**Background**
Electronics factories are replacing the people who carry racks of finished circuit boards with mobile robots. A small equipment maker needs a board unloader for the end of an assembly line. It takes boards one by one, files them into slotted magazines and hands full magazines to the robots. About 25 a year are built, each to order for one line. It is a premium machine: uptime counts before price, but volume does not repay special tooling.

**Goals**
- Hold three magazines at once, and reach all 50 slots of each.
- Take boards 60 to 350 mm wide, up to 300 mm long and 2 kg, with parts 25 mm high on top.
- File a board every 20 s.
- Pass full magazines of up to 45 kg to a robot, and receive empty ones.
- Let the plant's own technicians service it.

**Constraints**
- Magazines: 355 mm long, 563 mm high, 320 to 460 mm wide. Slots lie at 10 mm pitch, the first 34 mm above the base. The front slotted wall is 35 mm in from the side; the rear one is set to the board, and comes no nearer than 35 mm to its own side.
- Line: boards arrive 950 mm above the floor, front edge fixed, with 5 mm of edge free for support. Transfer and signals follow IPC-SMEMA-9851.
- The upstream machine reaches 700 mm back from the fixed board edge and must stay put during electrical service.
- Robots: transfer height 750 mm. They steer by a 120° vee near the floor, and carry a reflector and a coded tag.
- Size: at most 2.4 m across the board flow, 1.8 m along it and 1.9 m high when closed. Mass: at most 1,200 kg.
- Supply: 230 V single phase, 2.5 kW. There is no compressed air.
- Dry indoor factory. Nothing that touches a board may charge it.
- People walk beside the robots, so moving parts must be guarded to ISO 13855, 14119 and 14120.

**Design reasoning**

**What the numbers ask for**

The lowest slot is at 750 + 34 = 784 mm and the highest at 1,274 mm, with the line between them at 950. The widest magazine holds boards 390 wide. A 45 kg magazine must be carried out of the machine onto a robot. Of the 20 s, opening and shutting a guarded board slot takes part, so the filing axes must be quick.

**Move the board, not the magazines**

The usual unloader lifts the magazine past a fixed conveyor. With three magazines that means three 45 kg lifts, or one lift and a way to shuffle magazines, and a robot must wait until its magazine is back at 750. I leave the magazines standing at robot height and move a short conveyor instead: a shuttle across the bays, a lift on the shuttle, and the conveyor on the lift. The lifted part weighs about 34 kg (estimate).

The bays stand at 505 pitch. A 460 magazine passes between two 15 mm light-curtain bars with 7 free on each side. The bays sit 40 behind the middle of their cabinet, so the front bay's widest magazine asks for a board edge 5 short of the shuttle's forward end.

**A flat bed in a welded frame**

Both cabinets are welded mostly from 70 x 60 x 4 S235 tube. Milling a 1.9 m frame true after welding needs a large machine. Instead, a 15 mm ground steel plate carries the shuttle rails, bolted at 22 points onto shims over two 8 mm wall beams. The plate weighs 137 kg (1.9 x 0.614 x 0.015 m); making it twice as thick to do without the beams would add as much again. Three pins set one rail straight, and the carriage sets the other.

**Crossing 1,050 mm to the rear bay in about 1.7 s**

A toothed belt would be lighter to accelerate. But the uprights stop 5 from the hood's lower bar, and I want little give at that end, so I use a 32 x 20 ball screw. At 800 mm/s it turns at 2,400 rpm; over its 1,268 span the usual whirling limit, which keeps a fifth in hand, is about 2,600. A 10 lead would need 4,800. The nut's speed value is 32 x 2,400 = 76,800, where many are rated 70,000, so one rated for more has to be chosen.

The 750 W servo gives 2.39 N m x 2π x 0.9 / 0.02 m = 675 N, and 2,020 N at peak. The moving 110 kg (estimate), with the inertia of screw, coupling and rotor, acts like 240 kg. Reaching full speed in 0.2 s takes 960 N.

**A lift that leaves both conveyor ends open**

Boards enter at one end of the rails and leave at the other, so the column stands in front, beside the fixed board edge, which stays put at every board width. Two 6061 uprights carry size 20 rails. If the lifted mass, with a 2 kg board, sits 300 behind them, 353 N x 0.3 m over blocks 90 apart loads each of the four with about 590 N, which is little beside that size's dynamic rating of about 17 kN.

A 400 W servo drives a 25 x 10 ball screw by a 2:1 belt: 1.27 N m x 2 x 2π x 0.88 / 0.01 m = 1,400 N. The drive limits the peak to 2,400 N. The top plate, which carries the screw, is weakest beside its cable port and the motor's window, where 25 of width is left: 1,200 N x 240 mm on a section 25 x 20 gives about 170 MPa. S355 leaves a factor of 2 to yield. The pinion has its own two bearings, so the servo takes no belt pull.

**Gripping any board and getting it fully home**

The rear rail moves on two screws, turned together by one stepper. The Tr16 x 4 threads lock themselves, so no brake is needed. Antistatic edge belts carry the board. Their last contact is 19 short of the magazine, so belts alone would leave a board sticking out. A pusher with a hinged finger follows the board and ends 11 inside the magazine. When parked, the finger rides up on a cam whose underside is 31 above the belts, so tall parts pass. The pusher stops at 30 N on a jam. The finger is set across the board by hand, 34 to 84 from the moving edge.

**Bays that a robot can empty**

Two toothed belts slide on nylon tape. A 45 kg magazine asks 441 N x 0.25 x 43 mm = 4.7 N m of a 6 N m gearmotor. A left and right hand screw centres two guides on each magazine, from 320 to 460. With no air supply, the clamps are linear steppers. The belts are pinned, so they can be changed with the bay in place.

**Two openings people can reach through**

Each bay has a 14 mm resolution light curtain. Its drives stand 0.04 s after a beam breaks; ISO 13855 then asks 100 mm, and the guides end 102 behind the beams. The belts run closer than that, so a sill plate closes their nip at the wall to 3.5. A curtain is muted only for a recognised robot with a magazine at the beams, and while every other drive is held.

At the line there is no depth for a curtain, because the rails must end 16 from the upstream rails (19 allowed). A steel shutter closes that slot, with at most 40 N, before shuttle, lift, width or pusher may move. The front is a polycarbonate hood with a guard lock and two gas springs. Open, the springs give 2 x 650 N x 0.138 m = 180 N m against an estimated 137.

**Processes for 25 a year**

Nothing here repays a die or mould. Frames are sawn tube, drilled in jigs and welded. The screwed panels are 2 and 3 mm DC01, laser-cut and mostly braked; those held between posts or beams are shimmed to suit each frame. Blocks and housings are milled 6061, mostly laid out for two set-ups. The dowel holes at the uprights' feet are reamed with the uprights aligned and bolted to the carriage plate. Rails, motors, belts and sensors are catalogue parts that a technician can reorder; the ball and lead screws are bought with their ends machined.

**Wiring, assembly and service**

Three cable chains serve shuttle, lift and moving rail. A four-axis drive rides on the lift, so only 48 V with an earth core, 24 V and a bus climb to it. All encoders are absolute, and no axis has to look for its zero with a board aboard.

The electrics plates go into the frame first. The bed, complete with column and conveyor, is built on the bench and slid in from the magazine side. The magazine cabinet, covers and hood follow. The 230 V switchgear and drives, apart from the inlet and main switch, sit behind a lift-off cover that starts 776 behind the fixed board edge. Control gear is behind the front panel, held by two outside screws.

**Check against the brief**

The model that follows doesn't yet have three changes called for below: new places for three parts at the line, an earth path for the pusher's finger, and a brake on the lift's screw. All hold up its release.

- Three magazines, all slots: met. Board level runs from 745 to 1,285, and the fixed edge covers all three bays.
- Boards: met. Width 50 to 390 into magazines, length to 344, parts to 29 high on a 1.6 mm board. The 2 kg load is met by the drives: with the board the lift carries 353 N of its 1,400 N, and even at a friction of 1 the pusher needs 20 N of its 30 N.
- 20 s a board: to be tested. Shutter 2, infeed 1.2, travel out and back 3.4, belts 3 and pusher 3 make 12.6 s. A robot transfer holds the other axes for up to 6 s, so two transfers within one cycle could miss the target. The controller therefore allows only one a cycle: 12.6 + 6 = 18.6 s, though a robot may then have to wait.
- 45 kg magazines: met on torque. Friction above about 0.32 would exceed the gearmotor's rated torque. Heights are met: the belts stand at 750, and 1,325 - 750 - 563 leaves 12 under the top of the opening.
- Size: met at 2,148 x 1,595 x 1,648, over handles, line lip and docking vees. The open hood rises to about 2.17 m.
- Mass: met. The rated 1,050 kg is what the pieces add up to (estimate); the first machine is to be weighed.
- Supply: met. Servos and both power supplies are rated 1,870 W in all. That is output; of the 2,500 W it leaves 630 W, a third as much again, for losses, where such units lose about a fifth.
- Line interface: met for height, edge support and gap; signals to be tested.
- Robot docking: to be tested. Every bay has its vee, tag reader, reflector sensor and optical data link. A bay without a link would have to use the plant network, for which the cabinet has no socket. The brief names no such link on the robots, so their side of all three is to be confirmed.
- Guarding: to be tested. The curtain distance has only 2 mm in hand, so stopping time must be measured.
- Static: missed for the finger, to be tested for the rest. Belts and finger are dissipative. The guide caps are nickel-plated, as an anodised film would insulate them. Anodised plates and greased bearings lie between the rails and the frame, so a core in the cables earths both rails, through the cases of the belt steppers screwed to them. The finger has no such earth, as it hangs on anodised parts and a greased block. It needs a path to the moving rail, which has to be worked out. The resistance to earth of caps, belts and finger is to be measured.
- Service by the plant: met for access to both electrics plates with the upstream machine in place. Missed for the shutter's actuator and switch and for the line sensor, which sit between the two machines. These three must move to where they can be changed from inside the cabinet; their places have to be worked out, as the rails pass 4.5 behind the line panel. Changing the shuttle servo, behind panels screwed from inside, is to be tested.
- Dry indoor factory: met. The switchgear is IP20, and needs no sealing against water there.
- Uptime: not shown. The life of screws, belts and chained cables has to be worked out for the buyer's running hours, which the brief doesn't give.
- Cost: not costed.

The weak spot I can't accept is the lift's single belt. The brake is on the motor side, and a ball screw runs back under load, so a broken belt drops the lift. The lock keeps people out during motion, but not once the hood is open. The screw itself must get a brake that closes without power, is shut whenever the lift is held in a safe stop, and holds well over the load's 353 N x 0.01 m / 2π = 0.56 N m. Only 7 is free above the screw, so the brake's place has to be worked out.

design.py (build123d, millimetres) builds the pieces and their assembly, and ends with product, the parts list, where each made piece names the folder of its shop programs. Its other words: bodies: what moves as one, the first standing still; joins: how the copies of a body hold; joints: a tree, each at 0 in the pose drawn; stops: copies that meet at the end of a range; loops: pins that close a linkage; couples: gears, screws, belts and cables; followers: pushed along until they touch; cables: drawn only; order: each copy with the way it comes from, and how far; show: about six seconds of the product at work; slings: cloth or cord fast to two bodies; carries: the load of its use; yearly: how many are made in a year; spec: the ratings, loads, sizes and flows of such a product; drives: what moves each axis; tools: tool points with their payload; tolerances: datums, sizes and fits that matter, by piece. Part 1 of 7:

FILE: design.py
"""Three-magazine circuit board unloader with a shuttle, a lifting conveyor and bays for mobile robots.

+x is the operator's front, +y the board flow toward the magazines, z is up.
"""
import math
from collections import defaultdict
from contextlib import contextmanager
from functools import cache

from build123d import *


def grid(us, vs):
    return [(u, v) for u in us for v in vs]


def both(size, about=0):
    return (about - size, about + size)


def square(pitch, u=0, v=0):
    return grid(both(pitch / 2, u), both(pitch / 2, v))


# ---------------------------------------------------------------- sizes
# Screws: ISO 273 clearance holes, coarse pitches, ISO 4762 and ISO 7380 heads. All go in with medium threadlocker.
CLEAR = {3: 3.4, 4: 4.5, 5: 5.5, 6: 6.6, 8: 9, 10: 11}
PITCH = {3: 0.5, 4: 0.7, 5: 0.8, 6: 1, 8: 1.25, 10: 1.5, 16: 2, 20: 1.5, 22: 1.5, 25: 1.5}
CAP_HEAD = {3: 5.5, 4: 7, 5: 8.5, 6: 10, 8: 13, 10: 16}
CAP_KEY = {3: 2.5, 4: 3, 5: 4, 6: 5, 8: 6, 10: 8}
BUTTON_HEAD = {3: (5.7, 1.65, 2), 4: (7.6, 2.2, 2.5), 5: (9.5, 2.75, 3), 6: (10.5, 3.3, 4)}
COUNTERBORE = {3: 6.5, 4: 8, 5: 10, 6: 11}
RAIL_HOLES = {3: (3.5, 6), 5: (6, 9.5), 6: (7, 11)}  # hole and counterbore of the MGN12, HGR20 and HGR25 rails
LEAD_IN = 0.5
RIVET_NUTS = {"Panel rivet nut": (6, 9, 12), "Flush rivet nut": (6, 9, 12), "Hinge rivet nut": (5, 7, 11), "Link rivet nut": (8, 11, 15)}  # thread, hole, length
NUT_HEAD, SHIM_T, BED_SHIM_T = 0.5, 1.5, 1  # shims are chosen to suit each welded frame; a panel has 3 of room between its nuts
DOWEL_D, DOWEL_L, DOWEL_PRESS, DOWEL_SLIP, DOWEL_DEPTH = 6, 16, 5.98, 6.02, 10  # ISO 2338, half in each piece
DOWEL_FLOAT = 1  # each way, for the second dowel of a bearing housing, which stands in a slot
KEY_W, KEY_L, KEY_SUNK, KEYWAY_UP = 5, 20, 3, 2.3  # DIN 6885, for shafts of 12 to 17
SLIDING_HOLE, WASHER_T = {4: 6, 6: 8.5}, {4: 1, 6: 1.6}  # a motor slides 1 each way under ISO 7093 washers, to tension its belt
CENTRE = [(0, 0)]

# Both frames
FLOOR, ROOF = 90, 1465
TUBE_W, TUBE_H, TUBE_WALL, TUBE_R = 70, 60, 4, 5
BASE_TOP, EAVES = FLOOR + TUBE_H, ROOF - TUBE_H
BASE_Z, BEAM_Z = FLOOR + TUBE_H / 2, ROOF - TUBE_H / 2
FOOT_PLATE_T, HEAVY_WALL, HEAVY_R = 20, 8, 10  # bed and deck beams are tapped M8
DOOR_SCREWS, BAND_SCREWS, WRAP_SCREWS = (200, 710), (795, 900), (1030, 1350)
FRAME_EARTH_X = -450  # a bare, tapped spot on a sill of each frame

# Shuttle cabinet
FRONT, REAR, HALF = 880, -1170, 450
SIDE_Y, INSIDE = HALF - TUBE_W / 2, HALF - TUBE_W
BEAM_FRONT, BEAM_REAR = FRONT - TUBE_H, REAR + TUBE_H
HINGE_TUBE_X = -360
LEG_XS, BED_BEAM_Y = (-900, -60, 785), 180
LAMP_X, PLUG_X, LAMP_D, LAMP_TOP = -993, 748, 50, 1648
LAMP_BASE, LAMP_TIER = 24, 39
SWITCH_Y, SWITCH_Z, SWITCH_SIZE = 387, 1350, 66
SWITCH_SCREWS = grid([SWITCH_Y + 24], both(24, SWITCH_Z))
SWITCH_LEADS = grid([SWITCH_Y - 24], both(12, SWITCH_Z))
LAMP_LEAD_Z, GROMMET_D = 260, 14
LINK_XS, LINK_YS, LINK_PITCH, LINK_T = both(650), (427, 488), 50, 8
MID_RAIL_Z, LINE_PANEL_Y, LINE_PANEL_T = 630, 0.5 - HALF, 5  # the line side is welded shut above this rail, and has service covers below it
LINE_INSIDE_Y = LINE_PANEL_Y + LINE_PANEL_T

# Panels. Sheet that is too long to tumble has its cut edges broken 0.3 by hand, before it is welded or coated
SKIN, THICK_SKIN, SET_BACK, FLANGE, LIP = 2, 3, 2, 45, 18
POST_SCREW_IN, BEAM_SCREW_IN = TUBE_H / 2 - SET_BACK, 23
BAND_LOW, BAND_HIGH, BAND_LEAN = 764, 972, 5.5
PANEL_GAP, BAND_LIP, FRONT_HOLES = NUT_HEAD + SHIM_T, 22, grid([353], (132, 722))
PANEL_HALF, PANEL_LOW, PANEL_HIGH = INSIDE - PANEL_GAP, BASE_TOP + PANEL_GAP, EAVES - PANEL_GAP
SIDE_PANEL_W, SIDE_PANEL_Y, SIDE_PANEL_LOW, SIDE_PANEL_LIFT = 960, LINE_INSIDE_Y - SKIN, BASE_TOP + NUT_HEAD, 8
SIDE_PANEL_XS = both(SIDE_PANEL_W / 2 + 1.5, (BEAM_REAR + BEAM_FRONT) / 2)
SIDE_PANEL_SCREWS, SIDE_SCREW_Z, REAR_PANEL_SCREWS = both(250), MID_RAIL_Z - 18, both(280)
PULL_W, PULL_H, PULLS_AT, SIDE_EARTH_AT = 100, 34, grid(SIDE_PANEL_SCREWS, [520]), (-100, 300)
DOOR_STRIP_W, DOOR_STRIP_ZS, CLINCH_HOLE, DOOR_SWING = 42, (110, 744), 6.4, 2
FILLER_W, FILLER_X, FILLER_SCREWS = 250, -984, both(80)
NARROWEST, WIDEST = 50, 460  # boards
LINE_X, LINE_Z = 630, 950  # the line's fixed board edge, at the height of IPC-SMEMA-9851
LINE_SLOT, LINE_LIP_TOP = (LINE_X - WIDEST - 6, LINE_X + 6), LINE_Z - 42  # the rails of the machine upstream reach over the lip to 2.5 from the shutter
LINE_MIDDLE, LINE_SLOT_ZS, LINE_LIP_W = sum(LINE_SLOT) / 2, (LINE_Z - 35, LINE_Z + 55), 24
LINE_LIP_SCREWS = grid(both(175, LINE_MIDDLE), [LINE_LIP_TOP - 21])
LINE_SENSOR_AT, PHOTO_LENS = (LINE_X - 8, 15), 22  # under the lip, looking up at a board that lies across the shutter's way
SHUTTER_HALF, SHUTTER_ZS, SHUTTER_OUT, SHUTTER_LIFT = 290, (LINE_LIP_TOP + 1, LINE_SLOT_ZS[1] + 15), 2, 100
SHUTTER_GUIDE_W, SHUTTER_GUIDE_T, SHUTTER_GROOVE, SHUTTER_PLAY = 22, 8, 10, 0.5
SHUTTER_GUIDE_X, SHUTTER_GUIDE_Z, SHUTTER_GUIDE_SCREWS = SHUTTER_HALF + 6, LINE_SLOT_ZS[0] + 95, grid([0], (-95, 0, 95))
SHUTTER_DRIVE_Z, SHUTTER_DRIVE_L, SHUTTER_DRIVE_W, SHUTTER_ROD_OUT = SHUTTER_ZS[1] + SHUTTER_LIFT + 5, 200, 16, 10
SHUTTER_DRIVE_SCREWS, LINE_PORTS = grid(both(14), (10, SHUTTER_DRIVE_L - 10)), [(440, 1360), (740, 907)]
HATCH_X, HATCH_L, HATCH_SCREWS = -748, 700, both(250)
SCREEN_W, SCREEN_H, SCREEN_DEPTH, SCREEN_RIM, SCREEN_UP = 184, 140, 24, 8, 107
SCREEN_SCREWS = grid(both(50), [0])
STOP_AT = (288, 105)
FAN_AT, FAN_SIZE, FAN_PITCH = (150, 290), 120, 105
MAINS_AT, SMEMA_AT, PANEL_EARTH_AT = (-300, 230), (-230, 230), (-265, 280)

# Magazine cabinet
MAG_HALF, MAG_W, MAG_Y = 890, 600, 753
MAG_BEAM, MAG_INSIDE = MAG_HALF - TUBE_H, MAG_W / 2 - TUBE_W
MAG_PANEL_HALF = MAG_INSIDE - PANEL_GAP
MAG_SIDE_YS = both(MAG_W / 2 - TUBE_W / 2, MAG_Y)
MAG_BASE_XS, MAG_ROOF_XS = (-785, 0, 785), (-760, -252, 252, 760)
BAY_PITCH = 505
BAY_MIDDLE = -40
BAY_XS, STRIP_XS = [[middle + k * BAY_PITCH for k in (1, 0, -1)] for middle in (BAY_MIDDLE, 0)]
MAG_ROOF_HALF, ROOF_SCREWS = 783, grid(both(740), both(179))
STRIP_L, STRIP_W, STRIP_H, STRIP_Y = 1210, 58, 20, 553
STRIP_BLOCK_L, STRIP_BLOCK_STEP, STRIP_NOSE = 40, 4.5, 7
WALL_Y = MAG_Y + MAG_W / 2 - 2.5
SILL, LINTEL, MOUTH_HALF = 745, 1325, 740  # passes magazines 570 high and 460 wide
DOCK_SENSOR_Z, TOP_SENSOR_Z, TOP_SENSOR_XS = 700, 1362, STRIP_XS
MUTING_XS = [x - 100 for x in BAY_XS]
WALL_RAIL_W, WALL_RAIL_H, WALL_RAIL_Z = 50, 25, 632
MARKER_Z, MARKER_H, MARKER_FLAT, MARKER_HALF, MARKER_ANGLE, STAY_X = 210, 100, 15, 135, 30, 95
MARKER_SCREWS, STAY_Z = grid([0], both(30)), 37
CURTAIN_W, CURTAIN_DEPTH = 15, 24  # a sender and a receiver to each bay, back to back with their neighbours
CURTAIN_XS = [u for x in BAY_XS for u in both((BAY_PITCH - CURTAIN_W - 1) / 2, x)]
CURTAIN_SCREWS = (SILL - 20, LINTEL + 20)
SILL_PLATE_L, SILL_PLATE_W = 470, 19.5
GAP_BEAM_X, GAP_SENSOR_DROP, GAP_BRACKET_SCREWS = 85, 24, grid([30], (24, 48))  # a beam in the plane of each magazine's face, through the waist of its plates

# Hood, about its hinge line
HINGE_X, HINGE_Z, HINGE_YS, HINGE_W = -316, 1462, both(200), 40
HOOD_W, HOOD_H, HOOD_WALL, HOOD_R, HOOD_HALF, GLASS_T = 25, 50, 3, 4, 367, 4
GUARD_GAP = 4  # round the shut hood's glazing, where ISO 13857 lets no finger in
HOOD_REAR, HOOD_FRONT, HOOD_BAR_X, HOOD_BAR_W, HOOD_FOOT = 9, 1176, 594, 30, 975 - HINGE_Z
HOOD_SIDE_Y, HOOD_Z, HOOD_KNEE = HOOD_HALF - HOOD_W / 2, -GLASS_T - HOOD_H / 2, HOOD_FRONT - HOOD_H
HINGE_SCREWS, HINGE_LEAF_X, HINGE_LEAF_Z = both(11), HOOD_REAR + HOOD_W / 2, -18
HANDLE_YS, HANDLE_OUT, HANDLE_D, HANDLE_Z = both(155), 66, 24, HOOD_FOOT + HOOD_W / 2
STRUT_FOOT, STRUT_HEAD, STRUT_Y, LUG_T = (110, -85), (411, -77), 361, 8
STRUT_L = math.dist(STRUT_FOOT, STRUT_HEAD)
HOOD_SWING, STRUT_PISTON, STRUT_SPARE = 38, (60, 70), 20  # the gas springs' pistons end the swing, with the handle 1855 above the floor
STRUT_STROKE = math.ceil(10 * ((Vector(STRUT_HEAD).rotate(Axis.Z, HOOD_SWING) - STRUT_FOOT).length - STRUT_L)) / 10
LOCK_X, LOCK_Y, TONGUE_X, TONGUE_SCREWS = 845, 205, 821, grid([0], both(12))  # from the cabinet's origin
LOCK_SCREWS, LOCK_RELEASE_AT = grid([0], both(30)), (-18, -22)

# Bed, about its top face
BED_Z, BED_T, BED_REAR, BED_FRONT, BED_HALF = 470, 15, -1080, 820, 307
BED_BOLTS = grid(range(-890, 791, 168), both(BED_BEAM_Y))
TRACK_YS, TRACK_ENDS = both(230), (-980, 820)
TRACK_SCREWS = range(-920, 761, 120)  # every second hole of the rail
TRACK_POSITION = 0.5  # the zone of each of the bed's holes for the rails, measured from the datum pins
TRACK_W, BED_HOLES = 23, grid((-98, 80), both(283))
DATUM_PINS = grid(TRACK_SCREWS[::7], [TRACK_YS[0] - (TRACK_W + DOWEL_D) / 2])
RUNNER_XS, RUNNER_H, RUNNER_PITCH, RISER_H = (250, 760), 40, 35, 51  # HGH25CA blocks
SHUTTLE_AXIS, SHUTTLE_LEAD, SHUTTLE_TRAVEL = 48, 20, 1150
FIXED_END_X, FREE_END_X, SHUTTLE_MOTOR_X, SUPPORT_PITCH = -568, 700, -712, 85  # BK25 and BF25
FIXED_END_SCREWS = grid((-10, -32), both(SUPPORT_PITCH / 2))
FREE_END_SCREWS = grid([15], both(SUPPORT_PITCH / 2))
MOTOR_STAND_T, MOTOR_STAND_SCREWS, BED_PORT = 20, grid([10], both(60)), (SHUTTLE_MOTOR_X - 260, 0)
SHUTTLE_SERVO_L = 178
NUT_BLOCK_X, NUT_BLOCK_L, NUT_BLOCK_HALF = 620, 40, 50
SHUTTLE_NUT_SCREWS = grid(both(32), both(18.5))
STRAP_ON_BLOCK, STRAP_ON_PLATE = grid((10, 30), [41]), grid((14, 66), [67])
DOG_D, SWITCH_T, SWITCH_EYE, SWITCH_GAP, OVERRUN = 20, 10, 12, 2, 2  # a dog's edge reaches its switch's eye 2 past the end of the range
LIMIT_OUT = DOG_D / 2 + OVERRUN + SWITCH_EYE
SHUTTLE_CAM_AT, SHUTTLE_CAM_L, SHUTTLE_CAM_SCREWS = (230, -285), 80, grid(both(25), [-33])
SLOW_ZONE, SHUTTLE_OVERRUN, SHUTTLE_BUFFER_T = 60, 1, 15  # the cam meets a slow switch 60 before each end and a limit switch 1 past it; the front buffer is met at 2
SHUTTLE_LIMITS, SLOW_SWITCHES = [grid(both((SHUTTLE_TRAVEL + SHUTTLE_CAM_L) / 2 + past + SWITCH_EYE, SHUTTLE_CAM_AT[0] - SHUTTLE_TRAVEL / 2)[::-1], SHUTTLE_CAM_AT[1:])
                                 for past in (SHUTTLE_OVERRUN, -SLOW_ZONE)]
TRAY_ENDS, TRAY_Z, TRAY_SCREWS = (-1080, -300), 398, grid((-1020, -700, -360), [430])
CHAIN_Y, CHAIN_W, CHAIN_H, CHAIN_FIXED_X, CHAIN_MOVING_X, CHAIN_BEND_X = 342, 60, 26, -350, 225, -450
CHAIN_PITCH, CHAIN_HOOP, CHAIN_WALL = 36, 16, 2
CHAIN_BAND, ANCHOR_T = 12, 16

# Carriage and column, about the foot of the lift screw
CARRIAGE_T, CARRIAGE_REAR, CARRIAGE_FRONT, CARRIAGE_HALF = 12, -613, 53, 345
COLUMN_X, COLUMN_Z = 793, BED_Z + RUNNER_H + RISER_H + CARRIAGE_T
UPRIGHT_Y, UPRIGHT_T, UPRIGHT_HALF, UPRIGHT_H = 327.5, 25, 37, 738
UPRIGHT_FOOT_XS, UPRIGHT_HEAD_XS = both(24), (-24, 4)
LIFT_RAIL_ENDS, LIFT_RAIL_SCREWS = (4, 730), range(67, 668, 120)  # every second hole of the rail
LIFT_RAIL_W, RAIL_SHOULDER = 20, 3
UPRIGHT_FOOT_DOWELS, UPRIGHT_HEAD_DOWEL, HOUSING_DOWELS, FOOT_BLOCK_DOWELS = both(8), -10, grid([0], both(32)), grid([0], both(28))
TOP_T, TOP_REAR, TOP_BULGE, TOP_BULGE_HALF = 20, -50, 53, 175
TOP_Z = UPRIGHT_H + TOP_T
HOUSING_SIZE, HOUSING_H, HOUSING_PITCH = 80, 27, 58
FOOT_BLOCK_SIZE, FOOT_BLOCK_H, FOOT_BLOCK_PITCH = 70, 20, 48
LIFT_MOTOR_Y, MOTOR_BLOCK_H = -103, 35
MOTOR_BOSS, MOTOR_BOSS_DROP, MOTOR_WINDOW, LIFT_SERVO_L, LIFT_PILOT = 62, 28, 66, 132, 50  # the block's boss reaches through the top plate, and the servo hangs from it
LIFT_COUPLING_D, LIFT_COUPLING_L = 32, 50
MOTOR_BLOCK_SCREWS, MOTOR_BLOCK_HOLES, COVER_SCREWS = grid(both(42), both(15)), grid(both(42), both(33)), grid([0], both(29))
LADDER_X, LADDER_SCREWS = 34, grid([46], both(28, LIFT_MOTOR_Y))
LADDER_HALF, EAR_HALF, EAR_H, RUNG_H, RUNG_ZS = 38, 64, 36, 12, range(34, 503, 52)
TIE_HOLE_D, TIE_HOLE_YS = 3.5, both(13) + both(26)
TRUNK_PORT, SERVO_PORT, CABLE_PORT_D = (18, 280), (20, 54), 30
TENSIONER_Y, TENSIONER_SCREWS, JACK_Z = -186, grid(both(12), [-62]), 12
PORT_Y, PORT_D = 106, 76
HANGER_ANGLE_SCREWS = grid([48], both(15, PORT_Y))
PORT_HOLES = HANGER_ANGLE_SCREWS + grid([-43.5], both(15, PORT_Y)) + grid([-22], both(53, PORT_Y))
HANGER_SCREWS = grid([12], both(50, PORT_Y))
LIFT_PULLEY_Z, LIFT_BELT_W, SCREW_PULLEY_D, PINION_D = 807, 15, 68.9, 33.9  # HTD 5M, 44 and 22 teeth
LIFT_LEAD, LOWEST, HIGHEST = 10, 745, 1285
LIFT_SCREW_D, BALL_GROOVE_W, BALL_GROOVE_DEPTH = 25, 4, 1.4
LIFT_CHAIN_W, LIFT_CHAIN_H, LIFT_CHAIN_XS, LIFT_CHAIN_TOP, LIFT_CHAIN_BEND = 84, 20, (-41, 27), 690, 270
SERVO_60, SERVO_80, GEARHEAD_60 = 49.5, 63.6, 49.5  # bolt squares of the 60 and 80 motor flanges
NEMA_23, NEMA_PILOT, NEMA_HOLE, NEMA_SLIDING_HOLE, MOTOR_FLANGE_T = 47.14, 38.1, 38.6, 40.5, 12
LIFT_SEAT, WIDTH_SEAT = 41.98, 27.98  # N7 for the 6004 and 6001 outer rings
FOOT_SEAT, FOOT_FLOAT = 42.02, 1  # the outer ring at the lift screw's foot slides in its seat, and has room below it
LIFT_JOURNAL, WIDTH_JOURNAL = 20.01, 12.01  # k5 for their inner rings

# Lift, about the fixed board edge at board level
EDGE_X, BOARD_Z = 665, 1165
BACK_X, BACK_T, BACK_LOW, BACK_HIGH, BACK_HALF = 46, 15, -166, 100, 352
BACK_FACE, SCREW_X = BACK_X + BACK_T, COLUMN_X - EDGE_X
SLIDER_ZS, SLIDER_SINK = (-113, -23), 8  # HGH20CA blocks, tapped 6 deep
SLIDER_SCREWS = [at for y in both(UPRIGHT_Y) for z in SLIDER_ZS for at in grid(both(16, y), both(18, z))]
BRACKET_ZS, BRACKET_SCREWS, LIFT_NUT_PITCH = (-60, -20), grid(both(20), (-50, -30)), 36
CHEEK_Y, CHEEK_T, CHEEK_REAR, CHEEK_WINDOW = 310, 12, -580, (-50, 62)
CHEEK_SCREW_ZS, CHEEK_IN = (-158, -68, 72, 90), CHEEK_Y - CHEEK_T / 2
TAIL_X, TAIL_T, TAIL_SCREW_ZS = -506, 12, (-152, -62)
WIDTH_YS, SHAFT_Z, WIDTH_SCREW_Z, WIDTH_LEAD = both(280), -72, -122, 4
WIDTH_MOTOR_SINK, WIDTH_MOTOR_HALF, WIDTH_BELT_X = 9, 30, BACK_FACE + 3.4
WIDTH_MOTOR_Z, WIDTH_SNUBS, WIDTH_IDLER_D = -100, grid(both(37), [-106]), 32
WIDTH_PULLEY_D, WIDTH_PINION_D = 33.6, 22.2  # HTD 3M, 36 and 24 teeth
SENSOR_BEAM_REAR, SENSOR_BEAM_EDGE, SENSOR_BEAM_ZS = -497, -205, (63, 73)
SENSOR_HOLES = grid(range(-473, 8, 60), [-250])
SENSOR_BEAM_SIDE_XS, SENSOR_BEAM_END_YS = (-450, -230, -10), (-289, -245)
SENSOR_BEAM_HOLES = grid((10, 38), both(20, -250)) + grid([-186], (-290, -214))
SPACER_SCREWS = grid((-262, -90, 90, 262), [-28])
ANCHOR_Z, BOX_AT = -62, (-105, -66)
LIFT_DOG_AT = (DOG_D / 2 + SWITCH_GAP + SWITCH_T + UPRIGHT_T / 2 - UPRIGHT_Y, -50)
LIFT_LIMITS = grid([-2], [z + LIFT_DOG_AT[1] - COLUMN_Z for z in (LOWEST - LIMIT_OUT, HIGHEST + LIMIT_OUT)])
BUFFER_D, BUFFER_H, BUFFER_YS, BUFFER_GAP = 20, 15, both(120), 4
WIDTH_CHAIN_Y, WIDTH_CHAIN_W, WIDTH_CHAIN_H, WIDTH_CHAIN_R = -180, 40, 15, 34
WIDTH_CHAIN_FIXED_X, WIDTH_CHAIN_BEND_X, TOW_X, TOW_T = -245, -72, 14, 10
WIDTH_TRAY_YS, WIDTH_TRAY_Z, WIDTH_TRAY_SCREWS = (-238, -154), -158, grid((-226, -166), [-144])
TOW_Z = WIDTH_TRAY_Z + 2 * WIDTH_CHAIN_R + WIDTH_CHAIN_H

# Conveyor rails: x counts from the board edge, away from the board
BOARD_W, EDGE_SUPPORT = 173, 5
RAIL_HALF = 440  # the ends stop 16 from the rails upstream (IPC-SMEMA-9851 allows a gap of 19), and 4 from the magazine stops
RAIL_ENDS, RAIL_IN, RAIL_OUT, RAIL_TOP, RAIL_LOW = both(RAIL_HALF), 7, 17, 0.5, -40
CAP_FLARE, CAP_FLARE_L = 4, 8  # IPC-SMEMA-9851 asks for a lead-in of 3, at 30 degrees or less
EDGE_SENSORS_AT = grid([(RAIL_IN + RAIL_OUT) / 2], both(400))
CAP_W, CAP_T, CAP_SCREWS = 36, 10, (-370, -110, 110, 370)
BELT_T, BELT_W, ROLLER_D = 1.5, 8, 16
ROLLER_GAP, ROLLER_RIM, ROLLER_END = 1.5, 0.5, RAIL_IN + EDGE_SUPPORT
BED_STRIP_HALF, BED_STRIP_H, BED_STRIP_SCREWS = RAIL_HALF - 25, 8, grid((-380, -140, 140, 380), [-5.5])
BELT_MOTOR_AT, BELT_PULLEY_D = (200, -66), 30
END_ROLLERS = grid(both(RAIL_HALF - 10), [-BELT_T - ROLLER_D / 2])
SNUB_ROLLERS = grid(both(24, BELT_MOTOR_AT[0]), [-27])
BUSH_PITCH, WIDTH_NUT_PITCH = 26.9, 30  # LMK16 flange

# Pusher, about the moving board edge
BAR_X, BAR_W, BAR_HALF, BAR_LOW, BAR_TOP = -71, 26, 296, 75, 95
BAR_FRONT, BAR_REAR = BAR_X + BAR_W / 2, BAR_X - BAR_W / 2
GANTRY_YS, GANTRY_T, GANTRY_FOOT_ZS, GANTRY_HEAD_XS, GANTRY_SINK = (-125, 10), 12, (-50, -30), both(6.5, BAR_X), 11
PUSHER_MOTOR_X, PUSHER_PLATE_T, PUSHER_PLATE_HALF, PUSHER_PULLEY_D = -134, 6, 42, 18.6
PUSHER_PLATE_SCREWS = grid([BAR_X - 2], both(34))
PUSHER_ROLLERS = grid([BAR_X], both(BAR_HALF - 10))
PUSHER_SNUBS = grid([BAR_X - ROLLER_D - BELT_T], both(19))
PUSHER_RAIL_ENDS, PUSHER_RAIL_Z, PUSHER_RAIL_HOLES = (-205, 295), 85, range(-195, 295, 25)  # MGN12 has its holes at 25
PUSHER_RAIL_SCREWS = [*PUSHER_RAIL_HOLES[:7:2], *PUSHER_RAIL_HOLES[9::2]]  # every second hole, clear of the gantry's screws
BAR_END_SCREWS, BAR_END_T = (BAR_HALF - 34, BAR_HALF - 20), 18
PARK_Y, PUSHER_TRAVEL, PUSHER_FACE = -179, 450, BAR_FRONT + 13  # MGN12H block
ARM_END, BLADE_T, BLADE_ROD_D, BLADE_ROD_L, BLADE_RODS = 21, 10, 10, 60, grid(both(12), [64])
BLADE_HOLE_D = 10.1  # room for the pitch of the two rods, which the set screws take up
BLADE_X = ARM_END + BLADE_ROD_L - BLADE_T  # set by hand toward the board's middle: the finger pushes 34 to 84 from the moving edge
BELT_CLAMP_SCREWS, BELT_SQUEEZE, PUSHER_LEAD = grid((-17, -5), [109.5]), 0.3, 60  # 30 teeth at 2
FINGER_AT, FINGER_T, FINGER_PIN_R, FINGER_PIN_ANGLE, FINGER_SWING = (159, 53), 6, 12, 330, 70
FINGER_HEAD, FINGER_HEEL, FINGER_TOE, FINGER_NOSE, FINGER_L = 12, 10, 30, 16, FINGER_AT[1] + 3
CAM_D, CAM_AT, CAM_END, CAM_TAP = 8, (GANTRY_YS[1], 35), 90, 14  # parts 30 high on a board pass under it

# Bays, about their middle at deck level
BAY_Y, DECK_Z, STOP_Y, DECK_DROP = 748, 750, -299, 100
CHANNEL_T, CHANNEL_HALF, TAPE_T = 4, 290, 0.5
AXLE_YS, AXLE_Z, DRUM_D, BAY_BELT_T, BAY_BELT_XS = both(250), -45, 84, 3, (105, 130)
BAY_TEETH, BAY_TOOTH_PITCH, BAY_TOOTH_H, TAKE_UP = 27, 10, 2.5, (-4, 2)  # T10; the idler slides in to join a belt, and out to tension it
DRUM_FLANGE_D, LEDGE_HALF = DRUM_D + 3, AXLE_YS[1] - DRUM_D / 2 - 5
BAY_FEET, BAY_FOOT_X = both(170), 188
DECK_TOP = -DECK_DROP - BED_SHIM_T  # of the beams, under the channels' shims
ROD_YS, ROD_D, ROD_L, ROD_SUNK, ROD_TAP, BUSH_D = (-75, 110), 16, 390, 10, 16, 26
TIES_AT, TIE_D, TIE_SPIGOT, TIE_TAP = grid(both(145), [AXLE_Z]), 20, 12, 18
GUIDE_SCREW_HALF, FLANGE_BEARING_PITCH = 245, 53
MAGAZINE_L, MAGAZINE_W, MAGAZINE_H, MAGAZINE_RUN, WIDEST_MAGAZINE = 355, 320, 563, 215, 460  # at the end of its run a magazine stands clear of the curtain
SLOTS, SLOT_PITCH, FIRST_SLOT, SLOT_HALF = 50, 10, 34, 125
GUIDE_X, GUIDE_T, GUIDE_LEAD, BAY_NUT_PITCH = MAGAZINE_W / 2 + 0.5, 20, 3, 27
WEB_X = GUIDE_X - 20
GUIDE_TRAVEL, GUIDE_STOP_Y = (WIDEST_MAGAZINE - MAGAZINE_W) / 2, 50
GUIDE_TAIL, GUIDE_NOSE, GUIDE_WING, GUIDE_FLARE, GUIDE_FLARE_ANGLE = -248, 185, (2, 40), 15, 20  # the noses end 102 behind the curtain's beams
GUIDE_FLARE_Y = GUIDE_NOSE - GUIDE_FLARE / math.tan(math.radians(GUIDE_FLARE_ANGLE))
STOP_T, STOP_HALF, STOP_H, STOP_NOTCH, STOP_SCREWS = 5, 125, 14, (30, -30), grid(both(22), BAY_FEET[:1])
BAY_SENSOR_AT, ENTRY_SENSOR_AT = (0, -23), (0, 192)  # one is covered over a magazine's whole run, the other 12 before it parks at the docking end
SEAT_SENSOR_T, SEAT_SENSOR_AT, SEAT_SENSOR_SCREWS = 5, (-100, -16), grid([0], (-6, 2))
CLAMP_Y, CLAMP_STROKE, BRIDGE_T, BRIDGE_SCREW_XS = BAY_Y + STOP_Y + MAGAZINE_L / 2, 30, 8, both(28)
CLAMP_REACH, CLAMP_PLATE_T, PAD_T, PAD_SQUEEZE = 52, 8, 5, 0.5

# Electrics, about the middle of their plates
PLATE_L, PLATE_HALF, PLATE_T = 765, 400, 4
PLATE_XS, PLATE_SCREWS = both(PLATE_L / 2, LEG_XS[1]), grid(both(230), both(391))
DIN_HALF, DIN_SCREWS = 210, grid(both(200), [0])  # EN 60715 rail, 35 x 7.5
POWER_RAIL_AT, SERVO_DRIVES_AT, FILTER_AT = (-130, -280), grid((130, 210), [-280]), (-285, -205)  # one row, just behind a service cover
COVER_XS, COVER_YS, COVER_H, COVER_FOOT, COVER_MOUTH = (-355, 270), (SIDE_PANEL_Y + 12, -100), 220, 22, 18
COVER_FEET, WALL_FEET = grid((COVER_XS[0] - 12, COVER_XS[1] + 12), (-370, -240)), grid((COVER_XS[0] + 20, COVER_XS[1] - 20), [COVER_YS[1] + 8])
CONTROL_RAIL_AT, BOARD_AT = (200, 15), (200, -280)  # two rows across the plate's front end, behind the front panel
*STEP_DRIVES_AT, BAY_DRIVE_AT = grid([322], (-255, -60, 135))
SERVO_DRIVE_SCREWS, FILTER_SCREWS, STEP_DRIVE_SCREWS = grid([0], both(92)), grid([0], both(50)), grid([0], both(86))
RELAY_BOARD, RELAY_BOARD_T, RELAY_BOARD_SCREWS, STANDOFF_H = (110, 70), 1.6, grid(both(50), both(30)), 10
RELAY_TERMINALS = grid([-32], (28, -28))
EARTH_AT, LUG_REACH, EARTH_LUG_T, LOCK_WASHER_T = (-330, -375), 10, 0.8, 0.6

STEEL, SHEET, ALLOY, ACETAL = "mild steel S235", "steel DC01", "aluminium 6061-T6", "acetal (POM)"
WHITE, NAVY, PALE, GREY = "#ecedf3 paint", "#1c1e30 paint", "#cfdff0 paint", "#4a4a52 paint"
SILVER, BLACK, SLATE = "#d4d6d8 paint", "#141416 paint", "#5c6068 paint"
CLEAR_ANODISED, GREY_ANODISED, BLACK_ANODISED = [f"{colour} anodised aluminium" for colour in ("#d4d6d8", "#5c6068", "#141416")]
DARK_STEEL, BLACK_PLASTIC = "blackened steel", "black plastic"


# ---------------------------------------------------------------- features
AXES = {"x": Vector(1, 0, 0), "y": Vector(0, 1, 0), "z": Vector(0, 0, 1)}


def plane(axis, level):
    """The sketch plane across an axis. Its points are (y, z), (x, z) or (x, y)."""
    return {"x": Plane.YZ.offset(level), "y": Plane.XZ.offset(-level), "z": Plane.XY.offset(level)}[axis]


def point(axis, level, at):
    return plane(axis, level).from_local_coords(at)


def direction(way):
    return AXES[way[1]] * (1 if way[0] == "+" else -1)


def shifted(points, u, v):
    return [(a + u, b + v) for a, b in points]


def box(u0, u1, v0, v1, r=0):
    return [(u0, v0, r), (u1, v0, r), (u1, v1, r), (u0, v1, r)]


def octagon(size, cut):
    a, b = size / 2, size / 2 - cut
    return [(-b, -a), (b, -a), (a, -b), (a, b), (b, a), (-b, a), (-a, b), (-a, -b)]


def hexagon(flats):
    r = flats / math.sqrt(3)
    return [(r * math.cos(k * math.pi / 3), r * math.sin(k * math.pi / 3)) for k in range(6)]


def mirrored(half):
    """A whole outline from its right half."""
    return half + [(-u, *rest) for u, *rest in reversed(half)]


def prism(axis, corners, start, end, mode=Mode.ADD):
    """Sketches an outline and extrudes it. A corner's third number is its radius."""
    spots, turns = [Vector(*c[:2]) for c in corners], []
    for k, here in enumerate(spots):
        back, on = (spots[k - 1] - here).normalized(), (spots[(k + 1) % len(spots)] - here).normalized()
        r, half = corners[k][2] if len(corners[k]) > 2 else 0, math.acos(max(-1, min(1, back.dot(on)))) / 2
        reach = r / math.tan(half)
        crown = here + (back + on).normalized() * (r / math.sin(half) - r) if r else None
        turns.append((here + back * reach, crown, here + on * reach))
    with BuildSketch(plane(axis, start)) as sketch:
        with BuildLine():
            for k, (first, crown, last) in enumerate(turns):
                if (first - turns[k - 1][2]).length > 1e-6:
                    Line(turns[k - 1][2], first)
                if crown is not None:
                    ThreePointArc(first, crown, last)
        make_face()
    extrude(sketch.sketch, amount=end - start, dir=AXES[axis], mode=mode)


def cut(axis, corners, start, end):
    prism(axis, corners, start, end, Mode.SUBTRACT)


def pins(axis, d, points, start, end, mode=Mode.ADD):
    with BuildSketch(plane(axis, start)) as sketch:
        with Locations(*points):
            Circle(d / 2)
    extrude(sketch.sketch, amount=end - start, dir=AXES[axis], mode=mode)


def holes(axis, d, points, start, end):
    pins(axis, d, points, start, end, Mode.SUBTRACT)


def counterbored(axis, m, points, face, end, depth):
    holes(axis, CLEAR[m], points, face, end)
    holes(axis, COUNTERBORE[m], points, face, face + math.copysign(depth, end - face))


def slots(axis, w, length, points, start, end, mode=Mode.SUBTRACT, upright=False):
    """Round-ended, and so long over all; along the plane's first axis, or upright along its second."""
    with BuildSketch(plane(axis, start)) as sketch:
        with Locations(*points):
            SlotOverall(length, w, rotation=90 * upright)
    extrude(sketch.sketch, amount=end - start, dir=AXES[axis], mode=mode)


def keyway(d, middle):
    """In the +x side of a shaft along z."""
    slots("x", KEY_W, KEY_L, [(0, middle)], d / 2 - KEY_SUNK, d / 2, upright=True)


def dowel_seats(first, second):
    """In an underside, for two dowels in line along y: a hole for the first, and a slot for the second."""
    holes("z", DOWEL_SLIP, [first], 0, DOWEL_DEPTH)
    slots("z", DOWEL_SLIP, DOWEL_SLIP + 2 * DOWEL_FLOAT, [second], 0, DOWEL_DEPTH, upright=True)


def seat(axis, d, points, face, floor):
    """A bore with a lead-in chamfer at its mouth."""
    holes(axis, d, points, face, floor)
    inward = AXES[axis] * math.copysign(1, floor - face)
    with Locations(*[Plane(point(axis, face, at), z_dir=inward) for at in points]):
        Cone(d / 2 + LEAD_IN, d / 2, LEAD_IN, align=(Align.CENTER, Align.CENTER, Align.MIN), mode=Mode.SUBTRACT)


def turned(profile):
    """Revolves a half section of (radius, z) about z."""
    with BuildSketch(Plane.XZ) as sketch:
        with BuildLine():
            Polyline(*profile, close=True)
        make_face()
    revolve(sketch.sketch, Axis.Z)


def stepped(start, *steps, bore=0):
    """A round piece along z from start; each step is (diameter, z of its end)."""
    profile = [(bore / 2, start)]
    for d, end in steps:
        profile += [(d / 2, profile[-1][1]), (d / 2, end)]
    turned(profile + [(bore / 2, steps[-1][1])])


def shaft_blank(d, start, end):
    """A round bar along z with a lead-in at each end."""
    turned([(0, start), (d / 2 - LEAD_IN, start), (d / 2, start + LEAD_IN), (d / 2, end - LEAD_IN), (d / 2 - LEAD_IN, end), (0, end)])


def hexagon_nut(m, flats, high):
    with BuildPart() as nut:
        prism("z", hexagon(flats), 0, high)
        holes("z", m, CENTRE, 0, high)
    return nut.part


def tube(axis, start, end, w=TUBE_W, h=TUBE_H, wall=TUBE_WALL, r=TUBE_R):
    prism(axis, box(*both(w / 2), *both(h / 2), r), start, end)
    cut(axis, box(*both(w / 2 - wall), *both(h / 2 - wall), r - wall), start, end)


def strip(line, t):
    """The section of bent sheet about its middle line. The inside radius is t, or a point's third number."""
    spots, left, right = [Vector(*p[:2]) for p in line], [], []
    ways = [(b - a).normalized() for a, b in zip(spots, spots[1:])]
    for k, here in enumerate(spots):
        come, go = ways[max(k - 1, 0)], ways[min(k, len(ways) - 1)]
        side = Vector(-come.Y - go.Y, come.X + go.X) * (t / 2 / (1 + come.dot(go)))
        turn, r = come.cross(go).Z, line[k][2] if len(line[k]) > 2 else t
        radii = (0, 0) if abs(turn) < 1e-9 else (r, r + t) if turn > 0 else (r + t, r)
        left.append(((here + side).X, (here + side).Y, radii[0]))
        right.append(((here - side).X, (here - side).Y, radii[1]))
    return right + left[::-1]


def channel(a, b, depth, t):
    """A U section from a to b outside, its face at 0 and its flanges below."""
    return strip([(a + t / 2, -depth), (a + t / 2, -t / 2), (b - t / 2, -t / 2), (b - t / 2, -depth)], t)


def pan(width, low, high, sides, ends, t=SKIN):
    """A panel with its face at z = 0, and flanges behind it at its sides and ends."""
    prism("x", channel(low, high, ends, t), *both(width / 2 - (2 * t if sides else 0)))
    if sides:
        prism("y", channel(*both(width / 2), sides, t), low + 2 * t, high - 2 * t)


def belt(axis, wheels, start, end, t=BELT_T):
    """A closed belt round wheels (u, v, diameter), listed anticlockwise. A negative diameter bears on its back."""
    for grow, mode in ((t, Mode.ADD), (0, Mode.SUBTRACT)):
        circles = [(Vector(u, v), d / 2 + grow - (t if d < 0 else 0)) for u, v, d in wheels]
        pairs = list(zip(circles, circles[1:] + circles[:1]))
        angles = [math.atan2((b - a).Y, (b - a).X) - math.acos((ra - rb) / (b - a).length) for (a, ra), (b, rb) in pairs]
        with BuildSketch(plane(axis, start)) as sketch:
            with BuildLine():
                for k, ((a, ra), (b, rb)) in enumerate(pairs):
                    wrap = (angles[k] - angles[k - 1]) % math.tau - (math.tau if ra < 0 else 0)
                    rim = [Vector(math.cos(w), math.sin(w)) for w in (angles[k - 1], angles[k - 1] + wrap / 2, angles[k])]
                    ThreePointArc(*[a + n * ra for n in rim])
                    Line(a + rim[2] * ra, b + rim[2] * rb)
            make_face()
        extrude(sketch.sketch, amount=end - start, dir=AXES[axis], mode=mode)


# ---------------------------------------------------------------- parts list
PIECES = {}


def title(make):
    return make.__name__.removeprefix("make_").replace("_", " ").capitalize()


def made(material, finish, **more):
    def enter(make):
        PIECES[title(make)] = {"folder": make.__name__.removeprefix("make_"), "material": material, "finish": finish, **more}
        return cache(make)
    return enter


def bought(name, finish, grams=None, **more):
    def enter(make):
        PIECES[title(make)] = {"bought": name, "finish": finish, **({"grams": grams} if grams else {}), **more}
        return cache(make)
    return enter


def threads(m, axis, points, start, end, male=False, pitch=None):
    return [{"male": male, "d": m, "pitch": pitch or PITCH[m], "from": list(point(axis, start, at)), "to": list(point(axis, end, at))} for at in points]


# ---------------------------------------------------------------- welded frames
SIDE_SCREW_XS = [x + u for x in SIDE_PANEL_XS for u in SIDE_PANEL_SCREWS]
FILLER_SCREW_XS = [FILLER_X + u for u in FILLER_SCREWS]
PANEL_SCREW_OUT = TUBE_W / 2 - SET_BACK - BEAM_SCREW_IN
PLATE_SCREW_XS = [x + u for x in PLATE_XS for u, v in PLATE_SCREWS if v > 0]
LINK_SCREW_XS = [u for x in LINK_XS for u in both(LINK_PITCH / 2, x)]
HATCH_ROW, HINGE_SCREW_YS = grid([HATCH_X + u for u in HATCH_SCREWS], [0]), [y + v for y in HINGE_YS for v in HINGE_SCREWS]
PANEL_NUT, FLUSH_NUT, HINGE_NUT, LINK_NUT = RIVET_NUTS
GAP_BEAMS = [(x + GAP_BEAM_X, BAY_Y + STOP_Y) for x in BAY_XS]
NUT_ROWS = {  # for each tube: the nut, the way its wall faces, its places, and the wall's distance from the middle
    "Post": [(PANEL_NUT, "+y", grid([0], DOOR_SCREWS + BAND_SCREWS + WRAP_SCREWS), TUBE_W / 2)],
    "Line side beam": [(PANEL_NUT, "+y", HATCH_ROW, TUBE_W / 2)],
    "Mid rail": [(FLUSH_NUT, "-y", grid(SIDE_SCREW_XS, [SIDE_SCREW_Z - MID_RAIL_Z]), TUBE_H / 2)],
    "Bay side beam": [(PANEL_NUT, "-y", HATCH_ROW, TUBE_W / 2), (PANEL_NUT, "-z", grid(FILLER_SCREW_XS, [PANEL_SCREW_OUT]), TUBE_H / 2)],
    "Line side sill": [(PANEL_NUT, "+z", grid(SIDE_SCREW_XS, [-PANEL_SCREW_OUT]), TUBE_H / 2)],
    "Bay side sill": [(PANEL_NUT, "+z", grid(FILLER_SCREW_XS, [PANEL_SCREW_OUT]), TUBE_H / 2), (LINK_NUT, "+z", grid(LINK_SCREW_XS, [LINK_YS[0] - SIDE_Y]), TUBE_H / 2)],
    "Rear tube": [(PANEL_NUT, "+z", grid([-PANEL_SCREW_OUT], REAR_PANEL_SCREWS), TUBE_H / 2)],
    "Hinge tube": [(HINGE_NUT, "+x", grid(HINGE_SCREW_YS, [HINGE_Z + HINGE_LEAF_Z - BEAM_Z]), TUBE_W / 2)],
    "Magazine beam": [(FLUSH_NUT, "-z", grid([x + u for x in BAY_XS for u in BRIDGE_SCREW_XS], [0]), TUBE_H / 2)],
    "Magazine sill": [(LINK_NUT, "+z", grid(LINK_SCREW_XS, [0]), TUBE_H / 2)],
    "Roof tube": [(FLUSH_NUT, "+z", [(x - MAG_ROOF_XS[-1], y) for x, y in ROOF_SCREWS if x > 0], TUBE_H / 2)],
    "Hood rear tube": [(HINGE_NUT, "+z", grid([0], HINGE_SCREW_YS), HOOD_H / 2)],
}


def wall_holes(d, way, points, half, wall=TUBE_WALL):
    """Holes through the one wall of a tube that faces this way."""
    side = 1 if way[0] == "+" else -1
    holes(way[1], d, points, side * half, side * (half - wall))


def nut_holes(make):
    for nut, *row in NUT_ROWS[title(make)]:
        wall_holes(RIVET_NUTS[nut][1], *row)


@made(STEEL, WHITE)
def make_post():
    with BuildPart() as post:
        tube("z", FLOOR + FOOT_PLATE_T, EAVES, TUBE_H, TUBE_W)
        nut_holes(make_post)
    return post.part


def mitred_post():
    tube("z", FLOOR + FOOT_PLATE_T, ROOF, TUBE_H, TUBE_W)
    cut("y", [(-TUBE_H / 2, ROOF), (TUBE_H / 2, EAVES), (TUBE_H / 2, ROOF)], *both(TUBE_W))


@made(STEEL, WHITE)
def make_lamp_post():
    with BuildPart() as post:
        mitred_post()
        wall_holes(GROMMET_D, "+y", [(0, LAMP_LEAD_Z)], TUBE_W / 2)
    return post.part


@made(STEEL, WHITE)
def make_switch_post():
    with BuildPart() as post:
        mitred_post()
        wall_holes(4, "-x", shifted(SWITCH_SCREWS, -SIDE_Y, 0), TUBE_H / 2)
    return post.part


def mitred_beam():
    tube("x", REAR, BEAM_FRONT)
    cut("y", [(REAR, TUBE_H / 2), (REAR, -TUBE_H / 2), (BEAM_REAR, -TUBE_H / 2)], *both(TUBE_W))


@made(STEEL, WHITE)
def make_line_side_beam():
    with BuildPart() as beam:
        mitred_beam()
        wall_holes(20, "+z", grid((LAMP_X, PLUG_X), [0]), TUBE_H / 2)
        nut_holes(make_line_side_beam)
    return beam.part


@made(STEEL, WHITE)
def make_bay_side_beam():
    with BuildPart() as beam:
        mitred_beam()
        nut_holes(make_bay_side_beam)
    return beam.part


@made(STEEL, WHITE)
def make_line_side_sill():
    with BuildPart() as sill:
        tube("x", BEAM_REAR, BEAM_FRONT)
        nut_holes(make_line_side_sill)
        wall_holes(4, "+z", grid(PLATE_SCREW_XS, [SIDE_Y + PLATE_SCREWS[0][1]]), TUBE_H / 2)
    return sill.part


@made(STEEL, WHITE)
def make_bay_side_sill():
    with BuildPart() as sill:
        tube("x", BEAM_REAR, BEAM_FRONT)
        nut_holes(make_bay_side_sill)
        wall_holes(4, "+z", grid(PLATE_SCREW_XS, [PLATE_SCREWS[1][1] - SIDE_Y]) + [(FRAME_EARTH_X, 0)], TUBE_H / 2)
    return sill.part


@made(STEEL, WHITE)
def make_mid_rail():
    with BuildPart() as rail:
        tube("x", BEAM_REAR, BEAM_FRONT, TUBE_H, TUBE_W)
        nut_holes(make_mid_rail)
    return rail.part


@made(STEEL, WHITE)
def make_cross_tube():
    with BuildPart() as cross:
        tube("y", *both(INSIDE))
    return cross.part


@made(STEEL, WHITE)
def make_rear_tube():
    with BuildPart() as cross:
        tube("y", *both(INSIDE))
        nut_holes(make_rear_tube)
    return cross.part


@made(STEEL, WHITE)
def make_hinge_tube():
    with BuildPart() as cross:
        tube("y", *both(INSIDE))
        nut_holes(make_hinge_tube)
    return cross.part


BED_BEAM_Z = BED_Z - BED_T - BED_SHIM_T - TUBE_H / 2


@made(STEEL, WHITE)
def make_bed_leg():
    with BuildPart() as leg:
        tube("z", BASE_TOP, BED_BEAM_Z - TUBE_H / 2, TUBE_H, TUBE_W)
    return leg.part


@made(STEEL, WHITE)
def make_bed_beam():
    with BuildPart() as beam:
        tube("x", BED_REAR, BED_FRONT, wall=HEAVY_WALL, r=HEAVY_R)
        wall_holes(8, "+z", [(x, 0) for x, y in BED_BOLTS if y > 0], TUBE_H / 2, HEAVY_WALL)
        wall_holes(6, "+y", shifted(TRAY_SCREWS, 0, -BED_BEAM_Z), TUBE_W / 2, HEAVY_WALL)
    return beam.part


@made(STEEL, WHITE)
def make_frame_corner():
    with BuildPart() as corner:
        prism("y", [(0, 0), (TUBE_H, 0), (TUBE_H, TUBE_H, TUBE_H), (0, TUBE_H)], *both(TUBE_W / 2))
        fillet(corner.edges().filter_by(GeomType.CIRCLE), TUBE_R)
    return corner.part


@made(STEEL, WHITE, threads=threads(16, "z", CENTRE, 0, FOOT_PLATE_T))
def make_foot_plate():
    with BuildPart() as plate:
        prism("z", box(*both(TUBE_H / 2), *both(TUBE_W / 2), TUBE_R), 0, FOOT_PLATE_T)
        holes("z", 16, CENTRE, 0, FOOT_PLATE_T)
    return plate.part


@made(STEEL, WHITE)
def make_strut_bracket():
    """Hangs from the roof beam; the origin is the gas spring's pin."""
    with BuildPart() as bracket:
        top = BEAM_Z - HINGE_Z - STRUT_FOOT[1]
        prism("y", [(-14, -14, 10), (14, -14, 10), (50, top, 4), (-25, top, 4)], *both(LUG_T / 2))
        holes("y", 8, CENTRE, *both(LUG_T / 2))
    return bracket.part

@made(STEEL, WHITE)
def make_magazine_beam():
    with BuildPart() as beam:
        tube("x", *both(MAG_BEAM))
        nut_holes(make_magazine_beam)
        wall_holes(4, "-z", [at for x, y in GAP_BEAMS for at in shifted(GAP_BRACKET_SCREWS, x, y - MAG_SIDE_YS[0])], TUBE_H / 2)
    return beam.part


@made(STEEL, WHITE)
def make_magazine_sill():
    with BuildPart() as sill:
        tube("x", *both(MAG_BEAM))
        nut_holes(make_magazine_sill)
        wall_holes(4, "+z", [(FRAME_EARTH_X, 0)], TUBE_H / 2)
        wall_holes(4, "-z", grid(MUTING_XS, [0]), TUBE_H / 2)
    return sill.part


@made(STEEL, WHITE)
def make_wall_rail():
    """Backs the docking wall under its opening."""
    with BuildPart() as rail:
        tube("x", *both(MAG_BEAM), WALL_RAIL_W, WALL_RAIL_H, HOOD_WALL, HOOD_R)
    return rail.part


@made(STEEL, WHITE)
def make_short_tube():
    with BuildPart() as cross:
        tube("y", *both(MAG_INSIDE))
    return cross.part


@made(STEEL, WHITE)
def make_roof_tube():
    with BuildPart() as cross:
        tube("y", *both(MAG_INSIDE))
        nut_holes(make_roof_tube)
    return cross.part


@made(STEEL, WHITE)
def make_deck_leg():
    with BuildPart() as leg:
        tube("z", BASE_TOP, DECK_Z + DECK_TOP - TUBE_H, TUBE_H, TUBE_W)
    return leg.part


@made(STEEL, WHITE)
def make_deck_beam():
    with BuildPart() as beam:
        tube("x", *both(MAG_BEAM - 10), wall=HEAVY_WALL, r=HEAVY_R)
        wall_holes(8, "+z", [(x + u, 0) for x in BAY_XS for u in (*both(BAY_FOOT_X), *[u for u, v in STOP_SCREWS])], TUBE_H / 2, HEAVY_WALL)
        wall_holes(4, "+z", [(x + ENTRY_SENSOR_AT[0], ENTRY_SENSOR_AT[1] - BAY_FEET[1]) for x in BAY_XS], TUBE_H / 2, HEAVY_WALL)
    return beam.part


@made(SHEET, WHITE)
def make_lower_docking_wall():
    with BuildPart() as wall:
        prism("y", box(*both(MAG_BEAM), BASE_TOP, SILL), -THICK_SKIN, 0)
        holes("y", 3, grid(BAY_XS, both(16, DOCK_SENSOR_Z)), -THICK_SKIN, 0)
        holes("y", 8, grid(BAY_XS, [DOCK_SENSOR_Z]), -THICK_SKIN, 0)
        holes("y", CLEAR[5], [at for x in BAY_XS for at in shifted(MARKER_SCREWS, x, MARKER_Z)], -THICK_SKIN, 0)
        holes("y", CLEAR[5], [(u, MARKER_Z + STAY_Z) for x in BAY_XS for u in both(STAY_X, x)], -THICK_SKIN, 0)
        holes("y", 3, grid(CURTAIN_XS, CURTAIN_SCREWS[:1]), -THICK_SKIN, 0)
    return wall.part


@made(SHEET, WHITE)
def make_upper_docking_wall():
    with BuildPart() as wall:
        seam = SILL + 1.5
        prism("y", box(*both(MAG_BEAM), seam, EAVES), -THICK_SKIN, 0)
        cut("y", box(*both(MOUTH_HALF, BAY_MIDDLE), SILL - 10, LINTEL, 3), -THICK_SKIN, 0)
        holes("y", 3, [(u, TOP_SENSOR_Z) for x in TOP_SENSOR_XS for u in both(19, x)], -THICK_SKIN, 0)
        holes("y", 8, grid(TOP_SENSOR_XS, [TOP_SENSOR_Z]), -THICK_SKIN, 0)
        holes("y", 3, grid(CURTAIN_XS, CURTAIN_SCREWS[1:]), -THICK_SKIN, 0)
    return wall.part


@made(SHEET, WHITE)
def make_sill_plate():
    """Closes the nip between a bay's belts and the docking wall to 3.5, under the light curtain"""
    with BuildPart() as plate:
        t = SKIN
        prism("x", strip([(-t / 2, -SILL_PLATE_W), (-t / 2, -t / 2), (-SILL_PLATE_W, -t / 2)], t), *both(SILL_PLATE_L / 2))
    return plate.part


@made(STEEL, WHITE)
def make_link_plate():
    with BuildPart() as plate:
        prism("z", box(*both(45), -16, LINK_YS[1] - LINK_YS[0] + 16, 6), 0, LINK_T)
        holes("z", CLEAR[8], grid(both(LINK_PITCH / 2), (0, LINK_YS[1] - LINK_YS[0])), 0, LINK_T)
    return plate.part


FOOT_THREAD = threads(16, "z", CENTRE, 30, 135, male=True)


@bought("swivel levelling foot 60, M16 x 105", DARK_STEEL, 330, material="steel", threads=FOOT_THREAD)
def make_swivel_foot():
    with BuildPart() as foot:
        turned([(0, 0), (30, 0), (30, 9), (12, 21), (12, 30), (8, 30), (8, 135), (0, 135)])
    return foot.part


@bought("disc levelling foot 60, M16 x 105", DARK_STEEL, 380, material="steel", threads=FOOT_THREAD)
def make_disc_foot():
    with BuildPart() as foot:
        stepped(0, (60, 16), (20, 30), (16, 135))
    return foot.part


@bought("ISO4035 M16", DARK_STEEL)
def make_foot_nut():
    return hexagon_nut(16, 24, 8)


# ---------------------------------------------------------------- panels: the face is z = 0, y is the height
def facing(origin, way):
    return Plane(origin, x_dir=AXES["z"].cross(direction(way)), z_dir=direction(way)).location


BAND_PLACE = facing((FRONT - SET_BACK, 0, BAND_LOW), "+x") * Rot(-BAND_LEAN, 0, 0)
BAND_L = (BAND_HIGH - BAND_LOW) / math.cos(math.radians(BAND_LEAN))
BAND_HOLES = [tuple((BAND_PLACE.inverse() * Pos(FRONT - TUBE_H / 2, 0, z)).position)[1:] for z in BAND_SCREWS]


def end_panel(half, low, high, screws):
    pan(2 * half, low, high, FLANGE, LIP)
    holes("x", CLEAR[6], grid(screws, [-POST_SCREW_IN]), *both(half))


DOOR_STUDS = grid(DOOR_SCREWS, [-POST_SCREW_IN])


@made(SHEET, NAVY)
def make_front_panel():
    """The way to the control gear and the hood lock's release. Its flange hooks over two screw heads, and it swings off after its two outside screws."""
    with BuildPart() as panel:
        t, low, high = SKIN, FLOOR, BAND_LOW - 2
        prism("x", channel(low, high, LIP, t), 2 * t - PANEL_HALF, PANEL_HALF)
        prism("y", strip([(0, -t / 2), (t / 2 - PANEL_HALF, -t / 2), (t / 2 - PANEL_HALF, -FLANGE)], t), low + 2 * t, high - 2 * t)
        holes("x", CAP_HEAD[6] + 1, DOOR_STUDS, -PANEL_HALF, t - PANEL_HALF)
        holes("z", CLEAR[5], FRONT_HOLES, -t, 0)
    return panel.part


@made(SHEET, BLACK)
def make_door_strip():
    """Stays on its post; the front panel's free edge is screwed to it"""
    with BuildPart() as angle:
        t = THICK_SKIN
        side, face = PANEL_HALF - t / 2, -SKIN - t / 2
        prism("y", strip([(PANEL_HALF - DOOR_STRIP_W, face), (side, face), (side, -SKIN - DOOR_STRIP_W)], t), *DOOR_STRIP_ZS)
        slots("x", CLEAR[6], 10, DOOR_STUDS, PANEL_HALF - t, PANEL_HALF)
        holes("z", CLINCH_HOLE, FRONT_HOLES, -SKIN - t, -SKIN)
    return angle.part


@bought("CLINCH M5", "zinc steel")
def make_door_nut():
    with BuildPart() as nut:
        stepped(-0.9, (CLINCH_HOLE, 0), (8.7, 2), bore=5)
    return nut.part


@made(SHEET, PALE)
def make_control_band():
    """Leans back, with level lips above and below."""
    with BuildPart() as band:
        t, lean, top = SKIN, math.radians(BAND_LEAN), BAND_HIGH - BAND_LOW - SKIN / 2
        line = [((high + deep * math.sin(lean)) / math.cos(lean), -deep) for high, deep in ((t / 2, LIP), (t / 2, t / 2), (top, t / 2), (top, BAND_LIP))]
        prism("x", strip(line, t), *both(PANEL_HALF - 2 * t))
        prism("y", channel(*both(PANEL_HALF), FLANGE - 5, t), 3 * t, BAND_L - 3 * t)
        holes("x", CLEAR[6], BAND_HOLES, *both(PANEL_HALF))
        cut("z", box(*both(SCREEN_W / 2 - SCREEN_RIM + 0.5), *both(SCREEN_H / 2 - SCREEN_RIM + 0.5, SCREEN_UP), 1), -t, 0)
        holes("z", 22.5, [STOP_AT], -t, 0)  # IEC 60947-5-1 mounting hole
        with Locations(*[BAND_PLACE.inverse() * Pos(LOCK_X + u, LOCK_Y + v, BAND_HIGH - t / 2) for u, v in LOCK_SCREWS]):
            Cylinder(CLEAR[4] / 2, 2 * t, mode=Mode.SUBTRACT)
    return band.part


SIDE_STUDS = grid(SIDE_PANEL_SCREWS, [SIDE_PANEL_Y + SIDE_Y + PANEL_SCREW_OUT])
